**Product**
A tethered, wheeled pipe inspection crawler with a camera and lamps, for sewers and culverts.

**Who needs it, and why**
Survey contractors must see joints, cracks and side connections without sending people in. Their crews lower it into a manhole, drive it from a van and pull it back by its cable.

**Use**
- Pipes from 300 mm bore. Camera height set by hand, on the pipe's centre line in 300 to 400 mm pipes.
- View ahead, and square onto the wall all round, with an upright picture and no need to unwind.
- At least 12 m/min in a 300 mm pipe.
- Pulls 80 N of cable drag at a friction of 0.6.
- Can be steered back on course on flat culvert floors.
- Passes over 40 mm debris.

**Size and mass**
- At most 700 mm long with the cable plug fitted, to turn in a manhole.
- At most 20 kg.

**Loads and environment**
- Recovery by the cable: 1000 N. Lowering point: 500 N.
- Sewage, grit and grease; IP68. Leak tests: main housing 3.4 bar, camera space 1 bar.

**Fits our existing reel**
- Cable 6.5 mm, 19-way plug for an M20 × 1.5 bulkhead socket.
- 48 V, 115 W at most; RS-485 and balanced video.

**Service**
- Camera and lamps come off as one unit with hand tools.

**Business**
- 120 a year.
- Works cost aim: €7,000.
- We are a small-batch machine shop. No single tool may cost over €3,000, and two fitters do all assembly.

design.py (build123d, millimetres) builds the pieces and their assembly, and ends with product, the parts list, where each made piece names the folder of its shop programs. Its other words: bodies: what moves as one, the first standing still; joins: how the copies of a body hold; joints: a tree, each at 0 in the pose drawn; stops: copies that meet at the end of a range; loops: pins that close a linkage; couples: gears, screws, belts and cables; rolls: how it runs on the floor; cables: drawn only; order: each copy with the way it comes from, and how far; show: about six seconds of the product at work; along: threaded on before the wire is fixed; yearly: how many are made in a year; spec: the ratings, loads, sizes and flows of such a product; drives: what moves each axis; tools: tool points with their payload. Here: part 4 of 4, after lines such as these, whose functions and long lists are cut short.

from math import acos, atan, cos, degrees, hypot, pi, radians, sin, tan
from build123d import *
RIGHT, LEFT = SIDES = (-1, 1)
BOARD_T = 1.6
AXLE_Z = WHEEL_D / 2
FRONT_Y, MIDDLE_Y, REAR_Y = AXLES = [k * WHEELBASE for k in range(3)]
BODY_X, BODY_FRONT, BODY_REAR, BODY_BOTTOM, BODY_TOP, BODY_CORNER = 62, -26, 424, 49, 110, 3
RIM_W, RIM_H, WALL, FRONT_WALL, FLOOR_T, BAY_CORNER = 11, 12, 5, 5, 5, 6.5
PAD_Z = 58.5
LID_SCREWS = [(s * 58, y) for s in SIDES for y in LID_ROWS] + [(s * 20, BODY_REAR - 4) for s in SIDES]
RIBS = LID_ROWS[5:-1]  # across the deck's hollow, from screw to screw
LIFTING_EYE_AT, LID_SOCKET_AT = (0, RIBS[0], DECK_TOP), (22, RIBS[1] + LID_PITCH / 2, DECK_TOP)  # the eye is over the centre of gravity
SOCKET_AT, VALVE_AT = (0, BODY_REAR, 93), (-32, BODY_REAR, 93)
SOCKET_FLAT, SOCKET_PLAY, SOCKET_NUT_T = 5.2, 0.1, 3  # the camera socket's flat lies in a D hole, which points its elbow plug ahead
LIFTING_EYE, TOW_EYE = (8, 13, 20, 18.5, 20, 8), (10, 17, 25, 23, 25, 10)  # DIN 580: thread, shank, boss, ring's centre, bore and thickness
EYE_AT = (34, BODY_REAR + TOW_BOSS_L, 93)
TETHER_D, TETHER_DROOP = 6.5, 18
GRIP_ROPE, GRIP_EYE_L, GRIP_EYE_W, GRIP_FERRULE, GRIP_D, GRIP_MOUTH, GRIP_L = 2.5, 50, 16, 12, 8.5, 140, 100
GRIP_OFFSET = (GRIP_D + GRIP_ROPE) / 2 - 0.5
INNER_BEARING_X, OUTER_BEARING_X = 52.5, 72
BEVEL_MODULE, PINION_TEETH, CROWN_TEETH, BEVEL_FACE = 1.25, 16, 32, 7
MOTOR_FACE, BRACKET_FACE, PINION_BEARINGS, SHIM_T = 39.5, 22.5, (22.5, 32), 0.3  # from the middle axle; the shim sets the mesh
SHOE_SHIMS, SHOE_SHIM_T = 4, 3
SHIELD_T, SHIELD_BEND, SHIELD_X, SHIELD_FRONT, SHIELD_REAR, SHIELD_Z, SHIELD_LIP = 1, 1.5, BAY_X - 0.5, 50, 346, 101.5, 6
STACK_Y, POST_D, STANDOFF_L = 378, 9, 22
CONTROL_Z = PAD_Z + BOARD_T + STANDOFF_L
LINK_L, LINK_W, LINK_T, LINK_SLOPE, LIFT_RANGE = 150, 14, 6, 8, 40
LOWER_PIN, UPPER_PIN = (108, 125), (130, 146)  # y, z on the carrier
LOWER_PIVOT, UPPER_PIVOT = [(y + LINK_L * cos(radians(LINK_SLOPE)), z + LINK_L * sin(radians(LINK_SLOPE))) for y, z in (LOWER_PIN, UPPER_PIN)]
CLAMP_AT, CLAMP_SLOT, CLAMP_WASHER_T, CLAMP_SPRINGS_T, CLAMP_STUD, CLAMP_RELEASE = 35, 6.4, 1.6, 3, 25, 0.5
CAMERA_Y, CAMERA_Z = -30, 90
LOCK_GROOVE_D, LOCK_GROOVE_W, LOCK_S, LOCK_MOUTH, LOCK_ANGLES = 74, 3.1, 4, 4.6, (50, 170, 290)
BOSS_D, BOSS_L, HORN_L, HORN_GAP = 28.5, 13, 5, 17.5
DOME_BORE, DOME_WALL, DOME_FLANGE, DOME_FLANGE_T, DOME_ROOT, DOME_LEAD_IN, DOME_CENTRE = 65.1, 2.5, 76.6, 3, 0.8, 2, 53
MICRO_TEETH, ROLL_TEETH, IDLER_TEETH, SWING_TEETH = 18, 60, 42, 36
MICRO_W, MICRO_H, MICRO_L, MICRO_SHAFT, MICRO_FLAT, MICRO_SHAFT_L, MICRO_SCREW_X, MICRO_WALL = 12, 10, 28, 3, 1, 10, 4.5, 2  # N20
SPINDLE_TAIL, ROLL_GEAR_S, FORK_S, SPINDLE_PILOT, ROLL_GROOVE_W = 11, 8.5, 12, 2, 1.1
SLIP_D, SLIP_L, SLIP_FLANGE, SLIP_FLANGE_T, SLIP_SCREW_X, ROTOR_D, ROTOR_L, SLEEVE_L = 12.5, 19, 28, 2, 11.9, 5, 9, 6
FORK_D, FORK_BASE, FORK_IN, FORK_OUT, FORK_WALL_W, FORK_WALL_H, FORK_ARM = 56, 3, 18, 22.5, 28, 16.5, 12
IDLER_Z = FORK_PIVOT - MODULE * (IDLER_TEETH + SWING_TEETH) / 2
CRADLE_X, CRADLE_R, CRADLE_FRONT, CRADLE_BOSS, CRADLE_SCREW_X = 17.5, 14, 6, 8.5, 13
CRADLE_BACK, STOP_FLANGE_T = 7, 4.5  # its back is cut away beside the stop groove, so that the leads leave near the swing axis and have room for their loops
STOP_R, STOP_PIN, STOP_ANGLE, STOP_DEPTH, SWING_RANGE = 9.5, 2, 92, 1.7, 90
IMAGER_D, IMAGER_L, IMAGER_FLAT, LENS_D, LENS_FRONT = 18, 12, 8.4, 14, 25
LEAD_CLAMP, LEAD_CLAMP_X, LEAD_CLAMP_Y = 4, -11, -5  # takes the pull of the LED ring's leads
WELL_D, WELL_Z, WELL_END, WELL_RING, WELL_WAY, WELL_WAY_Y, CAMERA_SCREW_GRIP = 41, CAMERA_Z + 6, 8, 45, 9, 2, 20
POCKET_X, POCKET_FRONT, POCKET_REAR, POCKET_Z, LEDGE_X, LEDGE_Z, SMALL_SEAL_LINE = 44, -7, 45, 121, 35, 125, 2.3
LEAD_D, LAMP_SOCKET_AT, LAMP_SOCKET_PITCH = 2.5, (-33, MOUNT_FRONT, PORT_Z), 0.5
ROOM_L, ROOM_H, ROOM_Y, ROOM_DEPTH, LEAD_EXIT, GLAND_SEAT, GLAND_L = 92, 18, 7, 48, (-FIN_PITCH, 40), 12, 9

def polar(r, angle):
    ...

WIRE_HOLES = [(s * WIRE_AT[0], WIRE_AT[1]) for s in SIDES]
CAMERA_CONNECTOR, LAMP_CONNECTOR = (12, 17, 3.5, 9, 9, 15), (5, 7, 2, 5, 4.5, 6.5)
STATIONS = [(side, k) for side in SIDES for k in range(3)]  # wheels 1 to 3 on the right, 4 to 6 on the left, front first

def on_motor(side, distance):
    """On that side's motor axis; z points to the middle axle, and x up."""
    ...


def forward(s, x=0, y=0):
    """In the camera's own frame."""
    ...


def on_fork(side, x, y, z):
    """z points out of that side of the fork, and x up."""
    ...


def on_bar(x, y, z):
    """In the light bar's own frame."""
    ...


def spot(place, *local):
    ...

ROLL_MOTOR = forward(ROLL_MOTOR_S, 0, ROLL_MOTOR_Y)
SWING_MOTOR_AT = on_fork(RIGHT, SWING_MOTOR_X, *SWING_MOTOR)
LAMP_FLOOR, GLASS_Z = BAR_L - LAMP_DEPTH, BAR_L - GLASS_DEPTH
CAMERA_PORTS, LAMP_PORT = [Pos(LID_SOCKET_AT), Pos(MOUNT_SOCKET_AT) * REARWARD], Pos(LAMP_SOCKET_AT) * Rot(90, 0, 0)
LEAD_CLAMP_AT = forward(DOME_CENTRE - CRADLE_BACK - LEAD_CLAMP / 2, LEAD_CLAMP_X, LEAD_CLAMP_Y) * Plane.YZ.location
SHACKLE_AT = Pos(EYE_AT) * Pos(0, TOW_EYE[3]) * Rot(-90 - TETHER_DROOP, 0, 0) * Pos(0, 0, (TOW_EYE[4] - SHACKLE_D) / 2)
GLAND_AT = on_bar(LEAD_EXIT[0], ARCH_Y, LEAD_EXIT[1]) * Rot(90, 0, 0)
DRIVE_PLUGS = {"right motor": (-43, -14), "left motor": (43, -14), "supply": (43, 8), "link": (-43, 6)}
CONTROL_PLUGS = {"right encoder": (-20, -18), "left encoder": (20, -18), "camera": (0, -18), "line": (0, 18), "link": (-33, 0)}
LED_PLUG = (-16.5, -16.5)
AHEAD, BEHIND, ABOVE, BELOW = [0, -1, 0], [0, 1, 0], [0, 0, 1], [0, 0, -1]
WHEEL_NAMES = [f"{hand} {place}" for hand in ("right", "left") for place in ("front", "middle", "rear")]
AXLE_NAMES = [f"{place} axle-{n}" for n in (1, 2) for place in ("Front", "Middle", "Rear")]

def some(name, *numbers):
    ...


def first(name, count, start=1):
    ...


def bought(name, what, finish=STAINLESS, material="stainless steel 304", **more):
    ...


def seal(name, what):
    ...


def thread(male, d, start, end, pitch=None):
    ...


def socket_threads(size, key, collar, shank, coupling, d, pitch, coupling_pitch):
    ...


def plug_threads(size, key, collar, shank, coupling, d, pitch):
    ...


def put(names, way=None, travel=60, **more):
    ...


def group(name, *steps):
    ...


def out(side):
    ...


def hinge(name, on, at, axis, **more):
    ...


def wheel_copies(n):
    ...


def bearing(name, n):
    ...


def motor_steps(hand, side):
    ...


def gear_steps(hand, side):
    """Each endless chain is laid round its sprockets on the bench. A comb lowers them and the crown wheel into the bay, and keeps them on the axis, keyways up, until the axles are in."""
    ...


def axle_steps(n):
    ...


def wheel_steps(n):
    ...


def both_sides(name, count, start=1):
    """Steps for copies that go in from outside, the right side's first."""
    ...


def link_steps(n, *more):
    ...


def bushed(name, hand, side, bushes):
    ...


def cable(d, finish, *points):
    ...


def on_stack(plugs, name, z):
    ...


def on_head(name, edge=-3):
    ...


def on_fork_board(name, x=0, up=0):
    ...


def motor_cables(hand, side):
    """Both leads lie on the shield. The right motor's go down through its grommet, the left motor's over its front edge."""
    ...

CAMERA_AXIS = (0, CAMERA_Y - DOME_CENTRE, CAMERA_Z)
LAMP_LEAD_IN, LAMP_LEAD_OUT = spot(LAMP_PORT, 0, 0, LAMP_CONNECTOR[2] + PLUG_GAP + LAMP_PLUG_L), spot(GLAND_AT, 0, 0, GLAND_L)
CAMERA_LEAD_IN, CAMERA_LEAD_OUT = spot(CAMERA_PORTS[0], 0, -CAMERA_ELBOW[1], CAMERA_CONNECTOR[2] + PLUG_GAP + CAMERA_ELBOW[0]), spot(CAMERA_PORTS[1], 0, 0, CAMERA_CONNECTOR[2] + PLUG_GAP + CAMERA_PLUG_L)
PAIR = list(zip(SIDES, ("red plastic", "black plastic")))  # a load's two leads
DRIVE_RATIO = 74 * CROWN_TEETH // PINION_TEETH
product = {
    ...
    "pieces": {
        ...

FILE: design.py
        **bought("Lamp driver", "constant-current LED driver module 12 V in, 700 mA out, with leads", "black plastic", "PC", grams=5),
        **bought("Tether socket", "watertight bulkhead connector, 19 ways, 5 A, keyed, M20 x 1.5", grams=55, threads=[thread(True, 20, (0, 0, 0), (0, 0, -RIM_W)), thread(True, 22, (0, 0, 16), (0, 0, 5), 1)]),
        **bought("Tether plug", "watertight cable plug, 19 ways, 5 A, keyed, with strain relief", "dark grey paint", grams=75, threads=[thread(False, 22, (0, 0, 0), (0, 0, 10), 1)]),
        **bought("Test valve", "pressure test valve M8 with seal and cap", "brass", "brass C360", threads=[thread(True, 8, (0, 0, 0), (0, 0, -9))]),
        **bought("Tow eye", "stainless eye bolt DIN 580 M10, 230 kg", threads=[thread(True, 10, (0, 0, 0), (0, 0, -TOW_EYE[1]))]),
        **bought("Lifting eye", "stainless eye bolt DIN 580 M8, 140 kg", threads=[thread(True, 8, (0, 0, 0), (0, 0, -LIFTING_EYE[1]))]),
        **bought("Shackle", "stainless D shackle 6 mm with screw pin, 300 kg"),
        **bought("Tether grip", "stainless lace-up mesh cable grip with offset eye, for 6 to 8 mm cable, 1.2 kN working load"),
        **bought("Desiccant", "silica gel pack 1 g, self-adhesive", "white plastic", "PET", grams=1.5),
        **bought("Camera socket", "watertight panel connector M12, 8 ways, 2 A, keyed to a flat on its shank, IP68, with seal and lead", grams=14, threads=socket_threads(*CAMERA_CONNECTOR, 1.5, 1)),
        **bought("Socket nut", "connector lock nut M12 x 1.5, 17 across flats, 3 high", "brass", "brass C360", threads=[thread(False, 12, (0, 0, 0), (0, 0, SOCKET_NUT_T))]),
        **bought("Camera elbow plug", "moulded right-angle cable plug M12, 8 ways, 2 A, keyed, IP68", "black plastic", "TPU", grams=14, threads=plug_threads(*CAMERA_CONNECTOR, 1)),
        **bought("Camera plug", "moulded cable plug M12, 8 ways, 2 A, keyed, IP68", "black plastic", "TPU", grams=14, threads=plug_threads(*CAMERA_CONNECTOR, 1)),
        **bought("Lamp socket", "watertight panel connector M5, 3 ways, 1 A, keyed, IP68, with seal and lead", "blackened brass", "brass C360", grams=2, threads=socket_threads(*LAMP_CONNECTOR, LAMP_SOCKET_PITCH, 0.5)),
        **bought("Lamp plug", "moulded cable plug M5, 3 ways, 1 A, keyed, IP68", "black plastic", "TPU", grams=2, threads=plug_threads(*LAMP_CONNECTOR, 0.5)),
        **bought("Gland", "miniature cable gland M6 with seal, for 2 to 3 mm cable, IP68", "blackened brass", "brass C360", threads=[thread(True, 6, (0, 0, 0), (0, 0, -5))]),
        **bought("Rest pad", "FOOT 12x5", "black rubber", "rubber NBR"),
        **bought("Standoff", "hexagon spacer M3 x 22, male and female", "brass", "brass C360", threads=[thread(True, 3, (0, 0, 0), (0, 0, -6)), thread(False, 3, (0, 0, STANDOFF_L), (0, 0, STANDOFF_L - 7))]),
        **bought("Bush", "flanged plain bush 6 x 8 x 6, polymer", "#c9b98a plastic", "acetal (POM)"),
        **bought("Pivot screw", "stainless shoulder screw 6 x 6, M5", threads=[thread(True, 5, (0, 0, 0), (0, 0, -LINK_T))]),
        **bought("Idler screw", "stainless shoulder screw 3 x 2.8, M2", threads=[thread(True, 2, (0, 0, 0), (0, 0, -4))]),
        **bought("Clamp knob", "lobed clamping knob 25 mm with stainless stud M6 x 25", "black plastic", grams=14, threads=[thread(True, 6, (0, 0, 0), (0, 0, -CLAMP_STUD))]),
        **bought("Friction washer", "fibre friction washer 6 x 14 x 1, self-adhesive", "brown plastic", "phenolic laminate"),
        **bought("Clamp washer", "wide washer ISO 7093, 6.4 x 18 x 1.6"),
        **bought("Clamp spring", "stack of six disc springs DIN 2093 B 12.5 x 6.2 x 0.5 in three nested pairs, free length 4.05", material="stainless spring steel 301"),  # drawn pressed flat, as clamped
        **bought("Pinion shim", "shim ring DIN 988 12 x 18 x 0.3", "steel", "spring steel"),
        **bought("Axle shim", "shim ring DIN 988 17 x 24 x 0.3", "steel", "spring steel"),
        **bought("Purge washer", "NYLON M6", "white plastic", "PA6"),
        **bought("Sprocket key", "parallel key DIN 6885 A 4 x 4 x 12"),
        **bought("Crown key", "parallel key DIN 6885 A 4 x 4 x 40"),
        **bought("Axle clip", "DIN6799 9", "blackened steel", "spring steel"),
        **bought("Spindle clip", "circlip DIN 471 10 x 1", "blackened steel", "spring steel"),
        **{f"{name} bearing {ring}": {"bought": f"BEARING {number}"} for name, number in (("Axle", 6901), ("Bevel", 6801), ("Roll", 6800), ("Swing", 684)) for ring in ("outer", "inner")},
        **seal("Lid seal", "O-ring 355 x 2, NBR"),
        **seal("Cover seal", "O-ring 89 x 1.5, NBR"),
        **seal("Light bar seal", "O-ring 68 x 1.5, NBR"),
        **seal("Axle seal", "four-lobed quad ring 12 x 1.78, NBR"),
        **seal("Cartridge seal", "ORING 27.5x1.5"),
        **seal("Camera seal", "ORING 45x1.5"),
        **seal("Dome seal", "ORING 62x2"),
        **seal("Lamp seal", "ORING 26x1.5"),
        **seal("Lamp cushion", "flat rubber ring 26 x 29.6 x 3, NBR"),
        **seal("Lead grommet", "slit grommet for a 6 mm hole"),
        **bought("Lead clamp", "self-adhesive cable clamp for a 2 mm bundle", "black plastic", "PA6"),
        **seal("Shield grommet", "cable grommet for a 16 mm hole in 1 mm sheet"),
        **bought("Rotor sleeve", "slit silicone sleeve 5 x 8 x 6", "black rubber", "silicone"),  # turns the slip ring's rotor, and lets it float; the wires go in by its slit
        **{name: entry for what, names in {
            "ISO2338 3x8": ["Bracket dowel", "Plate dowel", "Cheek dowel", "Camera dowel"], "ISO7040 M6": ["Clamp nut"],
            "ISO4026 M3x3": ["Pinion screw"], "ISO4026 M3x5": ["Guard screw", "Imager screw"], "ISO4026 M3x10": ["Cradle screw"],
            "ISO4762 M1.6x4": ["Camera motor screw"], "ISO4762 M2x5": ["Fork board screw"], "ISO4762 M2x6": ["Slip ring screw", "Lamp LED screw", "Stop pin"], "ISO4762 M2x8": ["Bezel screw"], "ISO4762 M2x10": ["Shroud screw"],
            "ISO4762 M2.5x5": ["Head board screw"], "ISO4762 M2.5x6": ["Fork screw"], "ISO4762 M3x6": ["Board screw"], "ISO4762 M3x25": ["Camera screw"],
            "ISO4762 M4x10": ["Cartridge screw"], "ISO4762 M4x18": ["Lamp bracket screw"], "ISO4762 M4x40": ["Bracket screw"],
            "ISO7380 M3x6": ["Shield screw"], "ISO7380 M3x22": ["Motor screw"], "ISO7380 M4x10": ["Lid screw"], "ISO7380 M4x12": ["Cheek screw"], "ISO7380 M4x45": ["Guide screw"],
            "ISO7380 M5x10": ["Plate screw"], "ISO7380 M6x8": ["Purge screw"],
            "ISO10642 M3x8": ["Block screw"], "ISO10642 M3x10": ["Cover screw"], "ISO10642 M4x12": ["Flange screw", "Tie screw"], "ISO10642 M5x16": ["Wheel screw"],
        }.items() for one in names for name, entry in bought(one, what).items()},
    },
    "bodies": {
        "frame": ["Body-1"],
        **{name: wheel_copies(n) for n, name in enumerate(WHEEL_NAMES, 1)},
        **{f"{hand} motor": [f"Drive motor shaft-{n}", f"Bevel pinion-{n}", f"Pinion screw-{n}", f"Pinion shim-{n}", *first("Bevel bearing inner", 2, 2 * n - 1)] for n, hand in enumerate(("right", "left"), 1)},
        "lift": [*some("Lift link", 1, 2), "Link tie-1", *some("Tie screw", 1, 2), *some("Pivot screw", 1, 2, 5, 6),
                 *[copy for name in ("Friction washer", "Clamp washer", "Clamp spring", "Clamp knob", "Clamp nut") for copy in first(name, 2)]],
        "upper links": [*some("Lift link", 3, 4), "Link tie-2", *some("Tie screw", 3, 4), *some("Pivot screw", 3, 4, 7, 8)],
        "carrier": [
            "Camera socket-2", "Test valve-2", "Desiccant-2", *first("Bush", 4, 5),
            *[f"{name}-1" for name in ("Camera mount", "Cheek tie", "Head board", "Cover seal", "Mount cover", "Camera seal", "Camera housing", "Head shell", "Dome seal", "Dome", "Guard collar", "Guard ring",
                                       "Slip ring", "Camera motor", "Light bar", "Light bar face", "Lamp driver", "Light bar seal", "Lamp bracket", "Camera plug", "Lamp socket", "Lamp plug", "Gland")],
            *[copy for name, count in (("Cheek", 2), ("Cheek screw", 10), ("Head board screw", 4), ("Cover screw", 4), ("Cheek dowel", 4), ("Camera dowel", 2), ("Camera screw", 4), ("Guard bar", 4), ("Guard screw", 3),
                                       ("Roll bearing outer", 2), ("Slip ring screw", 2), ("Camera motor screw", 2), ("Lamp LED", 2), ("Lamp LED screw", 4), ("Reflector", 2), ("Lamp seal", 2), ("Lamp glass", 2),
                                       ("Lamp cushion", 2), ("Bezel", 2), ("Bezel screw", 12), ("Purge washer", 2), ("Purge screw", 2), ("Lamp bracket screw", 4)) for copy in first(name, count)]],
        "camera roll": ["Roll spindle-1", "Spindle clip-1", "Slip ring rotor-1", "Fork-1", "Camera motor-2", "Idler screw-1", "Stop pin-1", *first("Roll bearing inner", 2), *first("Fork screw", 2),
                        "Rotor sleeve-1", "Fork board-1", *first("Fork board screw", 2), *first("Camera motor screw", 2, 3), *first("Swing bearing outer", 2)],
        "camera swing": ["Cradle-1", "Swing gear-1", "Trunnion-1", "Imager-1", "Lens-1", "LED board-1", "Lens shroud-1", "Lead grommet-1", "Lead clamp-1", "Imager screw-1",
                         *first("Swing bearing inner", 2), *first("Cradle screw", 2), *first("Shroud screw", 2)],
        "roll motor": ["Camera motor shaft-1", "Pinion-1"],
        "swing motor": ["Camera motor shaft-2", "Pinion-2"],
        "idler": ["Idler-1"],
    },
    "joins": [
        *[[dowel, seat, "press"] for name, count, seat in (("Bracket", 6, "Body-1"), ("Plate", 4, "Body-1"), ("Cheek", 4, "Camera mount-1"), ("Camera", 2, "Camera mount-1")) for dowel in first(f"{name} dowel", count)],
        *[[f"Bevel bearing outer-{n}", seat, "press"] for n, seat in enumerate(("Motor bracket-1", "Motor bracket-1", "Motor bracket-2", "Motor bracket-2", "Bearing block-1", "Bearing block-1"), 1)],
        *[[f"Axle bearing inner-{n}", AXLE_NAMES[(n - 1) // 2], "press"] for n in range(1, 13)],
        *[[f"Axle clip-{n}", axle_name, "snap"] for n, axle_name in enumerate(AXLE_NAMES, 1)],
        *[[f"Tyre-{n}", f"Wheel hub-{n}", "overmould"] for n in range(1, 7)],
        *[[f"Bush-{n}", f"{'Pivot plate' if n < 5 else 'Cheek'}-{2 - n % 2}", "press"] for n in range(1, 9)],  # sold oversize and drawn as fitted
        *[[f"Guard bar-{n}", other, "weld"] for n in range(1, 5) for other in ("Guard collar-1", "Guard ring-1")],  # TIG, in a jig
        *[[f"{name} bearing outer-{n}", seat, "press"] for name, seat in (("Roll", "Camera housing-1"), ("Swing", "Fork-1")) for n in (1, 2)],
        *[[f"Pinion-{n}", f"Camera motor shaft-{n}", "glue"] for n in (1, 2)],  # the flat carries the torque
        *[[pad, "Lid-1", "glue"] for pad in first("Rest pad", 2)],
        *[[f"Friction washer-{n}", f"Lift link-{n}", "glue"] for n in (1, 2)],
        *[[f"Reflector-{n}", f"Lamp LED-{n}", "glue"] for n in (1, 2)],
        ["Spindle clip-1", "Roll spindle-1", "snap"], ["Rotor sleeve-1", "Slip ring rotor-1", "press"], ["Rotor sleeve-1", "Roll spindle-1", "press"], ["Head shell-1", "Camera housing-1", "press"],
        ["Lead grommet-1", "Cradle-1", "press"], ["Lead clamp-1", "Cradle-1", "glue"], ["Shield grommet-1", "Drive shield-1", "snap"],
        ["Shackle-1", "Tow eye-1", "linked"], ["Tether grip-1", "Shackle-1", "linked"],
        ["Desiccant-1", "Body-1", "glue"], ["Desiccant-2", "Camera mount-1", "glue"], ["Lamp driver-1", "Light bar-1", "glue"],
    ],
    "joints": [
        *[hinge(name, "frame", (side * OUTER_BEARING_X, AXLES[k], AXLE_Z), [1, 0, 0]) for name, (side, k) in zip(WHEEL_NAMES, STATIONS)],
        *[hinge(f"{hand} motor", "frame", spot(on_motor(side, MOTOR_FACE)), BEHIND) for hand, side in zip(("right", "left"), SIDES)],
        hinge("lift", "frame", (0, *LOWER_PIVOT), [-1, 0, 0], range=[0, LIFT_RANGE], holds_by=["Friction washer-1", "Pivot plate-1"]),
        hinge("upper links", "frame", (0, *UPPER_PIVOT), [-1, 0, 0]),
        hinge("carrier", "lift", (0, *LOWER_PIN), [1, 0, 0]),
        hinge("camera roll", "carrier", spot(forward(0)), AHEAD),
        hinge("camera swing", "camera roll", CAMERA_AXIS, [1, 0, 0], range=[-SWING_RANGE, SWING_RANGE]),
        hinge("roll motor", "carrier", spot(ROLL_MOTOR), AHEAD),
        hinge("idler", "camera roll", spot(on_fork(RIGHT, FORK_OUT, 0, IDLER_Z)), [1, 0, 0]),
        hinge("swing motor", "camera roll", spot(SWING_MOTOR_AT), [1, 0, 0]),
    ],
    "stops": [{"joint": "lift", "at": at, "between": ["Clamp knob-1", "Pivot plate-1"]} for at in (0, LIFT_RANGE)],
    "loops": [{"between": ["upper links", "carrier"], "at": [0, *UPPER_PIN], "axis": [1, 0, 0]}],
    "couples": [
        *[{"follows": f"{hand} motor", "drive": f"{hand} middle", "ratio": CROWN_TEETH / PINION_TEETH, "between": [f"Bevel pinion-{n}", f"Crown wheel-{n}"]} for n, hand in enumerate(("right", "left"), 1)],
        *[{"follows": f"{hand} {place}", "drive": f"{hand} middle", "between": some("Sprocket", 4 * n + driven, 4 * n + driver), "belt": f"Chain-{2 * n + loop}"}
          for n, hand in enumerate(("right", "left")) for place, driven, driver, loop in (("front", 1, 2, 1), ("rear", 4, 3, 2))],
        {"follows": "roll motor", "drive": "camera roll", "ratio": -ROLL_TEETH / MICRO_TEETH, "between": ["Pinion-1", "Roll spindle-1"]},
        {"follows": "idler", "drive": "camera swing", "ratio": -SWING_TEETH / IDLER_TEETH, "between": ["Idler-1", "Swing gear-1"]},
        {"follows": "swing motor", "drive": "idler", "ratio": -IDLER_TEETH / MICRO_TEETH, "between": ["Pinion-2", "Idler-1"]},
    ],
    "drives": [
        *[{"joint": f"{hand} middle", "by": [f"Drive motor-{n}", f"Drive motor shaft-{n}"], "rated": 3.5, "peak": 7, "speed": round(4700 / DRIVE_RATIO * 6)} for n, hand in enumerate(("right", "left"), 1)],
        {"joint": "camera roll", "by": ["Camera motor-1", "Camera motor shaft-1"], "rated": 0.2, "peak": 0.4, "speed": 30},
        {"joint": "camera swing", "by": ["Camera motor-2", "Camera motor shaft-2"], "rated": 0.1, "peak": 0.2, "speed": 30},
    ],
    "tools": [{"on": "Lens-1", "at": spot(forward(DOME_CENTRE + LENS_FRONT)), "payload_kg": 0}],
    "rolls": {"along": AHEAD, "wheels": [[name, f"Tyre-{n}"] for n, name in enumerate(WHEEL_NAMES, 1)]},
    # Supply and stop: the surface unit feeds 48 V, 5 A down the tether, and its emergency stop opens that feed. A relay then shorts both drive motors; when the line falls silent, the bridges do.
    # 48 V, 4 A fuse: tether socket, supply cable, drive board. Its two 80 V bridges (3 A plugs) feed the drive motors by the red cables; a comparator chops each at 1 A, which is the 7 N m peak.
    # 12 V, 1.5 A: the drive board's converter, link cable, control board; 1 A is drawn. Resettable fuses guard the camera cable (1.25 A), the lamps (0.75 A) and the slip ring (0.5 A).
    # 5 V, 0.2 A: a regulator on the control board and one on the head board, for the controllers, line drivers, sensors and encoders. 3.3 V, 1 mA: a regulator on the fork board, for its accelerometer.
    # Drive encoders: grey cables to the control board. Commands (RS-485) and video (balanced) each have a pair: line cable from the socket to the control board, and the camera cable from there.
    # The line's plug is a JST ZH and the encoders' are JST PH, so that neither fits the other's socket.
    # Roll motor and encoder: the head board's TB6612, channel A (0.4 A peak). Swing motor and encoder: channel B, through the slip ring to the fork board, as do the imager's and the LED ring's 12 V and the video.
    # Zeros: the swing finds its stop pin; the roll reads gravity from the fork board's accelerometer, through the slip ring. Leaks: a pressure sensor on the control board, and one on the head board.
    # Lamps: the head board switches 12 V, 0.45 A on the live side into the pale two-core lead; the driver in the light bar feeds both LEDs in series with 700 mA.
    # A lead of 2 mm and over has several cores in one sheath, and is drawn as one; so are the imager's, the roll motor's and the lamp socket's
    "cables": [
        # the tether has an aramid braid of 4.4 kN under its jacket; between plug and grip it has 20 of slack
        cable(TETHER_D, "light grey plastic", ("frame", (0, BODY_REAR + 86, SOCKET_AT[2]), BEHIND), ("frame", (2, BODY_REAR + 111, 100), [3, 8, 3]),
              ("frame", (18, BODY_REAR + 134, 97), [1, 1, -1]), ("frame", (EYE_AT[0] - GRIP_OFFSET, BODY_REAR + 148, 67), [0, 5, -12]),
              *[("frame", spot(SHACKLE_AT, -GRIP_OFFSET, 0, z), [0, *polar(1, -TETHER_DROOP)]) for z in (GRIP_MOUTH, GRIP_MOUTH + GRIP_L)], ("frame", (EYE_AT[0] - GRIP_OFFSET, BODY_REAR + 330, 4), BEHIND)),
        cable(3, "red plastic", ("frame", (4, BODY_REAR - RIM_W - 3, SOCKET_AT[2] + 2), AHEAD), ("frame", (24, STACK_Y + 12, 99), [1, -0.3, 0]), ("frame", on_stack(DRIVE_PLUGS, "supply", PAD_Z), BELOW)),
        cable(2, "grey plastic", ("frame", (-2, BODY_REAR - RIM_W - 3, SOCKET_AT[2] + 5), AHEAD), ("frame", on_stack(CONTROL_PLUGS, "line", CONTROL_Z), BELOW)),
        cable(2, "grey plastic", ("frame", on_stack(DRIVE_PLUGS, "link", PAD_Z), ABOVE), ("frame", (-46, STACK_Y + 6, 92), ABOVE), ("frame", (-39.5, STACK_Y + 3, 100), [2, -1, 0]), ("frame", on_stack(CONTROL_PLUGS, "link", CONTROL_Z), BELOW)),
        *motor_cables("right", RIGHT), *motor_cables("left", LEFT),
        cable(3, "grey plastic", ("frame", on_stack(CONTROL_PLUGS, "camera", CONTROL_Z), ABOVE), ("frame", (3, SHIELD_REAR + 2, SHIELD_Z + 2.7), AHEAD), ("frame", (9, REAR_Y - 6, SHIELD_Z + 2.7), AHEAD),
              ("frame", (LID_SOCKET_AT[0] + 6, RIBS[2] + 6, SHIELD_Z + 2.7), AHEAD), ("frame", (LID_SOCKET_AT[0] + 2, RIBS[2] - 6, SHIELD_Z + 2.7), AHEAD), ("frame", spot(CAMERA_PORTS[0], 0, 0, -CAMERA_CONNECTOR[3]), ABOVE)),
        # the camera cable, 125 long between its plugs, lies in a bow inside the left links; at full lift the plugs are 109 apart
        cable(5, "black rubber", ("frame", CAMERA_LEAD_IN, AHEAD), ("frame", (33, 172, 158), [5, -3, 1]), ("carrier", (33, 114, 126.5), [-10, -5, 1]), ("carrier", CAMERA_LEAD_OUT, AHEAD)),
        cable(3, "grey plastic", ("carrier", spot(CAMERA_PORTS[1], 0, 0, -CAMERA_CONNECTOR[3]), AHEAD), ("carrier", on_head("body", 3), AHEAD)),
        cable(2, "grey plastic", ("carrier", on_head("slip ring"), AHEAD), ("carrier", (-2, WELL_WAY_Y, POCKET_Z - 2), BELOW), ("carrier", (0, WELL_END - 2, CAMERA_Z + 7), BELOW), ("carrier", spot(forward(-BOSS_L - SLIP_L)), AHEAD)),
        cable(1.5, "red plastic", ("carrier", on_head("roll motor"), AHEAD), ("carrier", (2, WELL_WAY_Y, POCKET_Z - 2), BELOW), ("carrier", spot(ROLL_MOTOR, 2, 0, -MICRO_L), AHEAD)),
        cable(2.5, "grey plastic", ("camera roll", spot(forward(ROTOR_L - BOSS_L)), AHEAD), ("camera roll", spot(forward(FORK_S + FORK_BASE + 5)), AHEAD),
              ("camera roll", spot(forward(FORK_S + 15, -3, -4)), [-1, 0, -1.6]), ("camera roll", on_fork_board("slip ring", -1), BEHIND)),
        cable(2, "grey plastic", ("camera roll", on_fork_board("motor"), AHEAD), ("camera roll", spot(forward(FORK_S + 17, 9, -3)), ABOVE), ("camera roll", spot(SWING_MOTOR_AT, -MICRO_H / 2, -3, 3 - MICRO_L), [0, 1, 1])),
        # The imager's and the LED ring's leads lie in loops behind the cradle, 57 and 50 long between plug and cradle; the swing's stops ask 51 and 40 of them at most.
        cable(1.5, "grey plastic", ("camera roll", on_fork_board("imager"), AHEAD), ("camera roll", spot(forward(FORK_S + 21, 15, -12)), [1, -2, 3]), ("camera roll", spot(forward(FORK_S + 20, 15, 4)), [-2, 1, 2]),
              ("camera roll", spot(forward(FORK_S + 22, 3, 5)), [-1, -1, -1]), ("camera swing", spot(forward(DOME_CENTRE - CRADLE_BACK)), AHEAD), ("camera swing", spot(forward(DOME_CENTRE + CRADLE_BOSS - IMAGER_L)), AHEAD)),
        *[cable(1, finish, ("camera roll", on_fork_board("ring", s * 0.55), AHEAD), ("camera roll", spot(forward(FORK_S + 25, -3, -20 - s * 0.55)), [4, -3, -1]), ("camera roll", spot(forward(FORK_S + 30 - s * 0.55, 7, -14)), [0, -1, 3]),
                *[("camera swing", spot(LEAD_CLAMP_AT, s * 0.55, 0, z), out(RIGHT)) for z in (LEAD_CLAMP, 0)],
                ("camera swing", spot(forward(DOME_CENTRE - CRADLE_BACK - LEAD_CLAMP / 2, LED_PLUG[0] - s * 0.55, LEAD_CLAMP_Y - 5)), BELOW),
                ("camera swing", spot(forward(DOME_CENTRE + CRADLE_BOSS, LED_PLUG[0] - 1.3 * s, LED_PLUG[1] + 1.3 * s)), AHEAD)) for s, finish in PAIR],
        cable(1.5, "white plastic", ("carrier", on_head("lamps"), AHEAD), ("carrier", spot(LAMP_PORT, 0, 0, -LAMP_CONNECTOR[3]), AHEAD)),
        cable(LEAD_D, "white plastic", ("carrier", LAMP_LEAD_IN, AHEAD), ("carrier", (-35, -44.5, 138), ABOVE), ("carrier", (-34, -35, 147.5), [1, 5, 0]),
              ("carrier", (LAMP_LEAD_OUT[0] - 6, LAMP_LEAD_OUT[1] - 6, 144), [1, 1, 0]), ("carrier", LAMP_LEAD_OUT, ABOVE), ("carrier", spot(GLAND_AT, 0, 0, -6), ABOVE), ("carrier", spot(on_bar(-6, 7, 31)), BEHIND), ("carrier", spot(on_bar(0, 3, ROOM_DEPTH / 3 + 6)), BEHIND)),
        *[cable(1.2, finish, ("carrier", spot(on_bar(8 + 8 * side, 3 + 0.7 * s, ROOM_DEPTH / 3 + 6)), AHEAD), ("carrier", spot(on_bar(x, y + 0.7 * s, ROOM_DEPTH - 1)), AHEAD),
                ("carrier", spot(on_bar(x, y + 0.7 * s, LAMP_FLOOR + BOARD_T)), AHEAD)) for side, (x, y) in zip(SIDES, WIRE_HOLES) for s, finish in PAIR],
    ],
    # The screws at polycarbonate (the guard's, the lamp LEDs' and those inside the camera) go in dry, and are locked by a nylon patch.
    # Every other screw but the clamp knobs and the covers' goes in with medium threadlocker; chains, gears and seals are greased. Each lead is plugged in before its cover goes on.
    "order": [
        put("Body-1"), put(first("Bracket dowel", 6), ABOVE), *both_sides("Plate dowel", 2),
        group("block", put("Bearing block-1"), put(bearing("Bevel", 5), out(RIGHT), 20), put(bearing("Bevel", 6), out(LEFT), 20)), put("@block", ABOVE), put(first("Block screw", 2), ABOVE),
        put(first("Chain guide", 4), ABOVE), put("Desiccant-1", ABOVE, 70),
        *[step for hand, side in enumerate(SIDES, 1) for step in motor_steps(hand, side)],
        *[step for hand, side in enumerate(SIDES, 1) for step in gear_steps(hand, side)],
        *[step for n in range(1, 7) for step in axle_steps(n)],
        *[put(first("Shoe shim", 4, 4 * k + 1), ABOVE) for k in range(SHOE_SHIMS)], put(first("Chain shoe", 4), ABOVE), put(first("Guide screw", 8), ABOVE),
        group("shield", put("Drive shield-1"), put("Shield grommet-1", ABOVE, 10)), put("@shield", ABOVE), put(first("Shield screw", 4), ABOVE),
        put("Drive board-1", ABOVE), put(first("Standoff", 4), ABOVE), put("Control board-1", ABOVE), put(first("Board screw", 4), ABOVE),
        put(["Tether socket-1", "Test valve-1", "Tow eye-1"], BEHIND, 30),
        put("Lid seal-1", ABOVE, 10), group("lid", put("Lid-1"), put(["Camera socket-1", "Lifting eye-1", *first("Rest pad", 2)], ABOVE, 30), put("Socket nut-1", BELOW, 30)),
        put("@lid", ABOVE, 30), put(first("Lid screw", len(LID_SCREWS)), ABOVE, 30),
        *[step for hand, side in enumerate(SIDES, 1) for step in (bushed("Pivot plate", hand, side, (hand, hand + 2)), put(f"@Pivot plate {hand}", out(side), 30))],
        *both_sides("Plate screw", 3), *link_steps(1, *both_sides("Friction washer", 1)),
        *[step for n, side in enumerate(SIDES, 1) for step in (group(f"knob {n}", put(f"Clamp knob-{n}"), put(f"Clamp spring-{n}", out(-side), 30), put(f"Clamp washer-{n}", out(-side), 30)),
                                                               put(f"@knob {n}", out(side), 30), put(f"Clamp nut-{n}", out(-side), 15))],
        *link_steps(2),
        group("carrier",
              put("Camera mount-1"), put(first("Camera dowel", 2), AHEAD, 10), *both_sides("Cheek dowel", 2),

              group("camera",
                    put("Camera housing-1"), put(bearing("Roll", 1), AHEAD), put(bearing("Roll", 2), BEHIND), put("Head shell-1", AHEAD, 20), put("Dome seal-1", AHEAD, 30),
                    put(["Camera motor-1", "Camera motor shaft-1"], BEHIND), put(first("Camera motor screw", 2), AHEAD), put("Pinion-1", AHEAD),
                    group("head",
                          put("Fork-1"), put("Roll spindle-1", BEHIND, 20), put(first("Fork screw", 2), AHEAD), put("Fork board-1", AHEAD), put(first("Fork board screw", 2), AHEAD),
                          put(["Camera motor-2", "Camera motor shaft-2"], ABOVE, 30), put(first("Camera motor screw", 2, 3), out(RIGHT), 20), put("Pinion-2", out(RIGHT), 20),
                          put(bearing("Swing", 1), out(RIGHT), 20), put(bearing("Swing", 2), out(LEFT), 20), put("Idler-1", out(RIGHT), 20), put("Idler screw-1", out(RIGHT), 20),
                          group("cradle", put("Cradle-1"), put("Lead grommet-1", BEHIND, 15), put("Lead clamp-1", BEHIND, 15)), put("@cradle", AHEAD, 40),
                          put("Swing gear-1", out(RIGHT), 20), put(["Trunnion-1", "Stop pin-1"], out(LEFT), 20), put(first("Cradle screw", 2), ABOVE, 20),
                          put("Imager-1", AHEAD, 30), put("Imager screw-1", ABOVE, 20), put("LED board-1", AHEAD, 30), put("Lens shroud-1", AHEAD, 30), put(first("Shroud screw", 2), AHEAD, 30), put("Lens-1", AHEAD, 30)),
                    put("@head", AHEAD), put("Spindle clip-1", BEHIND, 15),
                    # the sleeve is opened over the wires, behind the plug, and pushed onto the rotor; the plug passes through the spindle; with the cradle swung up, the fork board's sockets lie open
                    group("slip ring", put(["Slip ring-1", "Slip ring rotor-1"]), put("Rotor sleeve-1", AHEAD, 15)), put("@slip ring", BEHIND, 30), put(first("Slip ring screw", 2), BEHIND, 30), put("Dome-1", AHEAD, 90),
                    group("guard", put("Guard collar-1"), put(first("Guard bar", 4), AHEAD, 30), put("Guard ring-1", AHEAD, 20)), put("@guard", AHEAD, 100),
                    *[put(f"Guard screw-{n}", (cos(radians(a)), 0, sin(radians(a))), 15) for n, a in enumerate(LOCK_ANGLES, 1)]),
              put("Camera seal-1", AHEAD, 10), put("@camera", AHEAD, 50), put(first("Camera screw", 4), BEHIND, 80),
              put(["Head board-1", "Desiccant-2"], ABOVE, 30), put(first("Head board screw", 4), ABOVE, 30), put(["Camera socket-2", "Test valve-2"], BEHIND, 20), put("Lamp socket-1", AHEAD, 10),
              put("Cover seal-1", ABOVE, 10), put("Mount cover-1", ABOVE, 10), put(first("Cover screw", 4), ABOVE, 20),
              bushed("Cheek", 1, RIGHT, (5, 7)), put("@Cheek 1", out(RIGHT), 20), put(first("Cheek screw", 2), out(RIGHT), 20),
              group("light bar",
                    put("Light bar-1"), put(first("Lamp LED", 2), AHEAD, 30), put(first("Lamp LED screw", 4), AHEAD, 30), put(first("Reflector", 2), AHEAD, 30), put(first("Lamp seal", 2), AHEAD, 20),
                    put(first("Lamp glass", 2), AHEAD, 20), put(first("Lamp cushion", 2), AHEAD, 20), put("Light bar face-1", AHEAD, 20), put(first("Bezel", 2), AHEAD, 20), put(first("Bezel screw", 12), AHEAD, 20),
                    put("Lamp driver-1", BEHIND, 40), put("Gland-1", BELOW, 20), put("Light bar seal-1", BEHIND, 10), put("Lamp bracket-1", BEHIND, 10), put(first("Lamp bracket screw", 4), BEHIND, 30),
                    *both_sides("Purge washer", 1), *both_sides("Purge screw", 1)),
              put("@light bar", ABOVE), put("Cheek tie-1", ABOVE, 40), put(first("Cheek screw", 3, 3), out(RIGHT), 20),
              bushed("Cheek", 2, LEFT, (6, 8)), put("@Cheek 2", out(LEFT), 20), put(first("Cheek screw", 5, 6), out(LEFT), 20), put("Lamp plug-1", AHEAD, 10)),
        put("@carrier", AHEAD, 200), *both_sides("Pivot screw", 1, 5), *both_sides("Pivot screw", 1, 7),
        *[step for n in range(1, 7) for step in wheel_steps(n)],
        put("Camera plug-1", BEHIND, 15), put("Camera elbow plug-1", ABOVE, 15), put("Tether plug-1", BEHIND, 30),
        # the grip is laced onto the tether; the shackle is hooked through its eye, and the pin screwed home through the tow eye
        put("Shackle-1", BEHIND, 30), put("Tether grip-1", BEHIND, 30),
    ],
    "show": [
        {"light": True, "seconds": 0.3},
        {"move": {"roll": 350}, "seconds": 1.8},
        {"move": {"lift": LIFT_RANGE}, "seconds": 1.2},
        {"move": {"camera swing": 80}, "seconds": 0.9},
        {"move": {"camera roll": 360}, "seconds": 2},
        {"move": {"camera swing": 0, "lift": 0}, "seconds": 1},
    ],
    "spec": {
        "grams": 15700,
        "volts": 48, "watts": 115, "ip": 68,
        "loads": [{"on": "Tow eye-1", "newtons": 1000, "way": BEHIND},  # recovery by the tether, through grip and shackle
                  {"on": "Lifting eye-1", "newtons": 500, "way": ABOVE},  # three times its weight
                  {"joint": "right middle", "newton_metres": 7}, {"joint": "left middle", "newton_metres": 7},
                  {"in": "Body-1", "bar": 3.4}, {"in": "Camera mount-1", "bar": 1}],  # the leak tests
    },
}
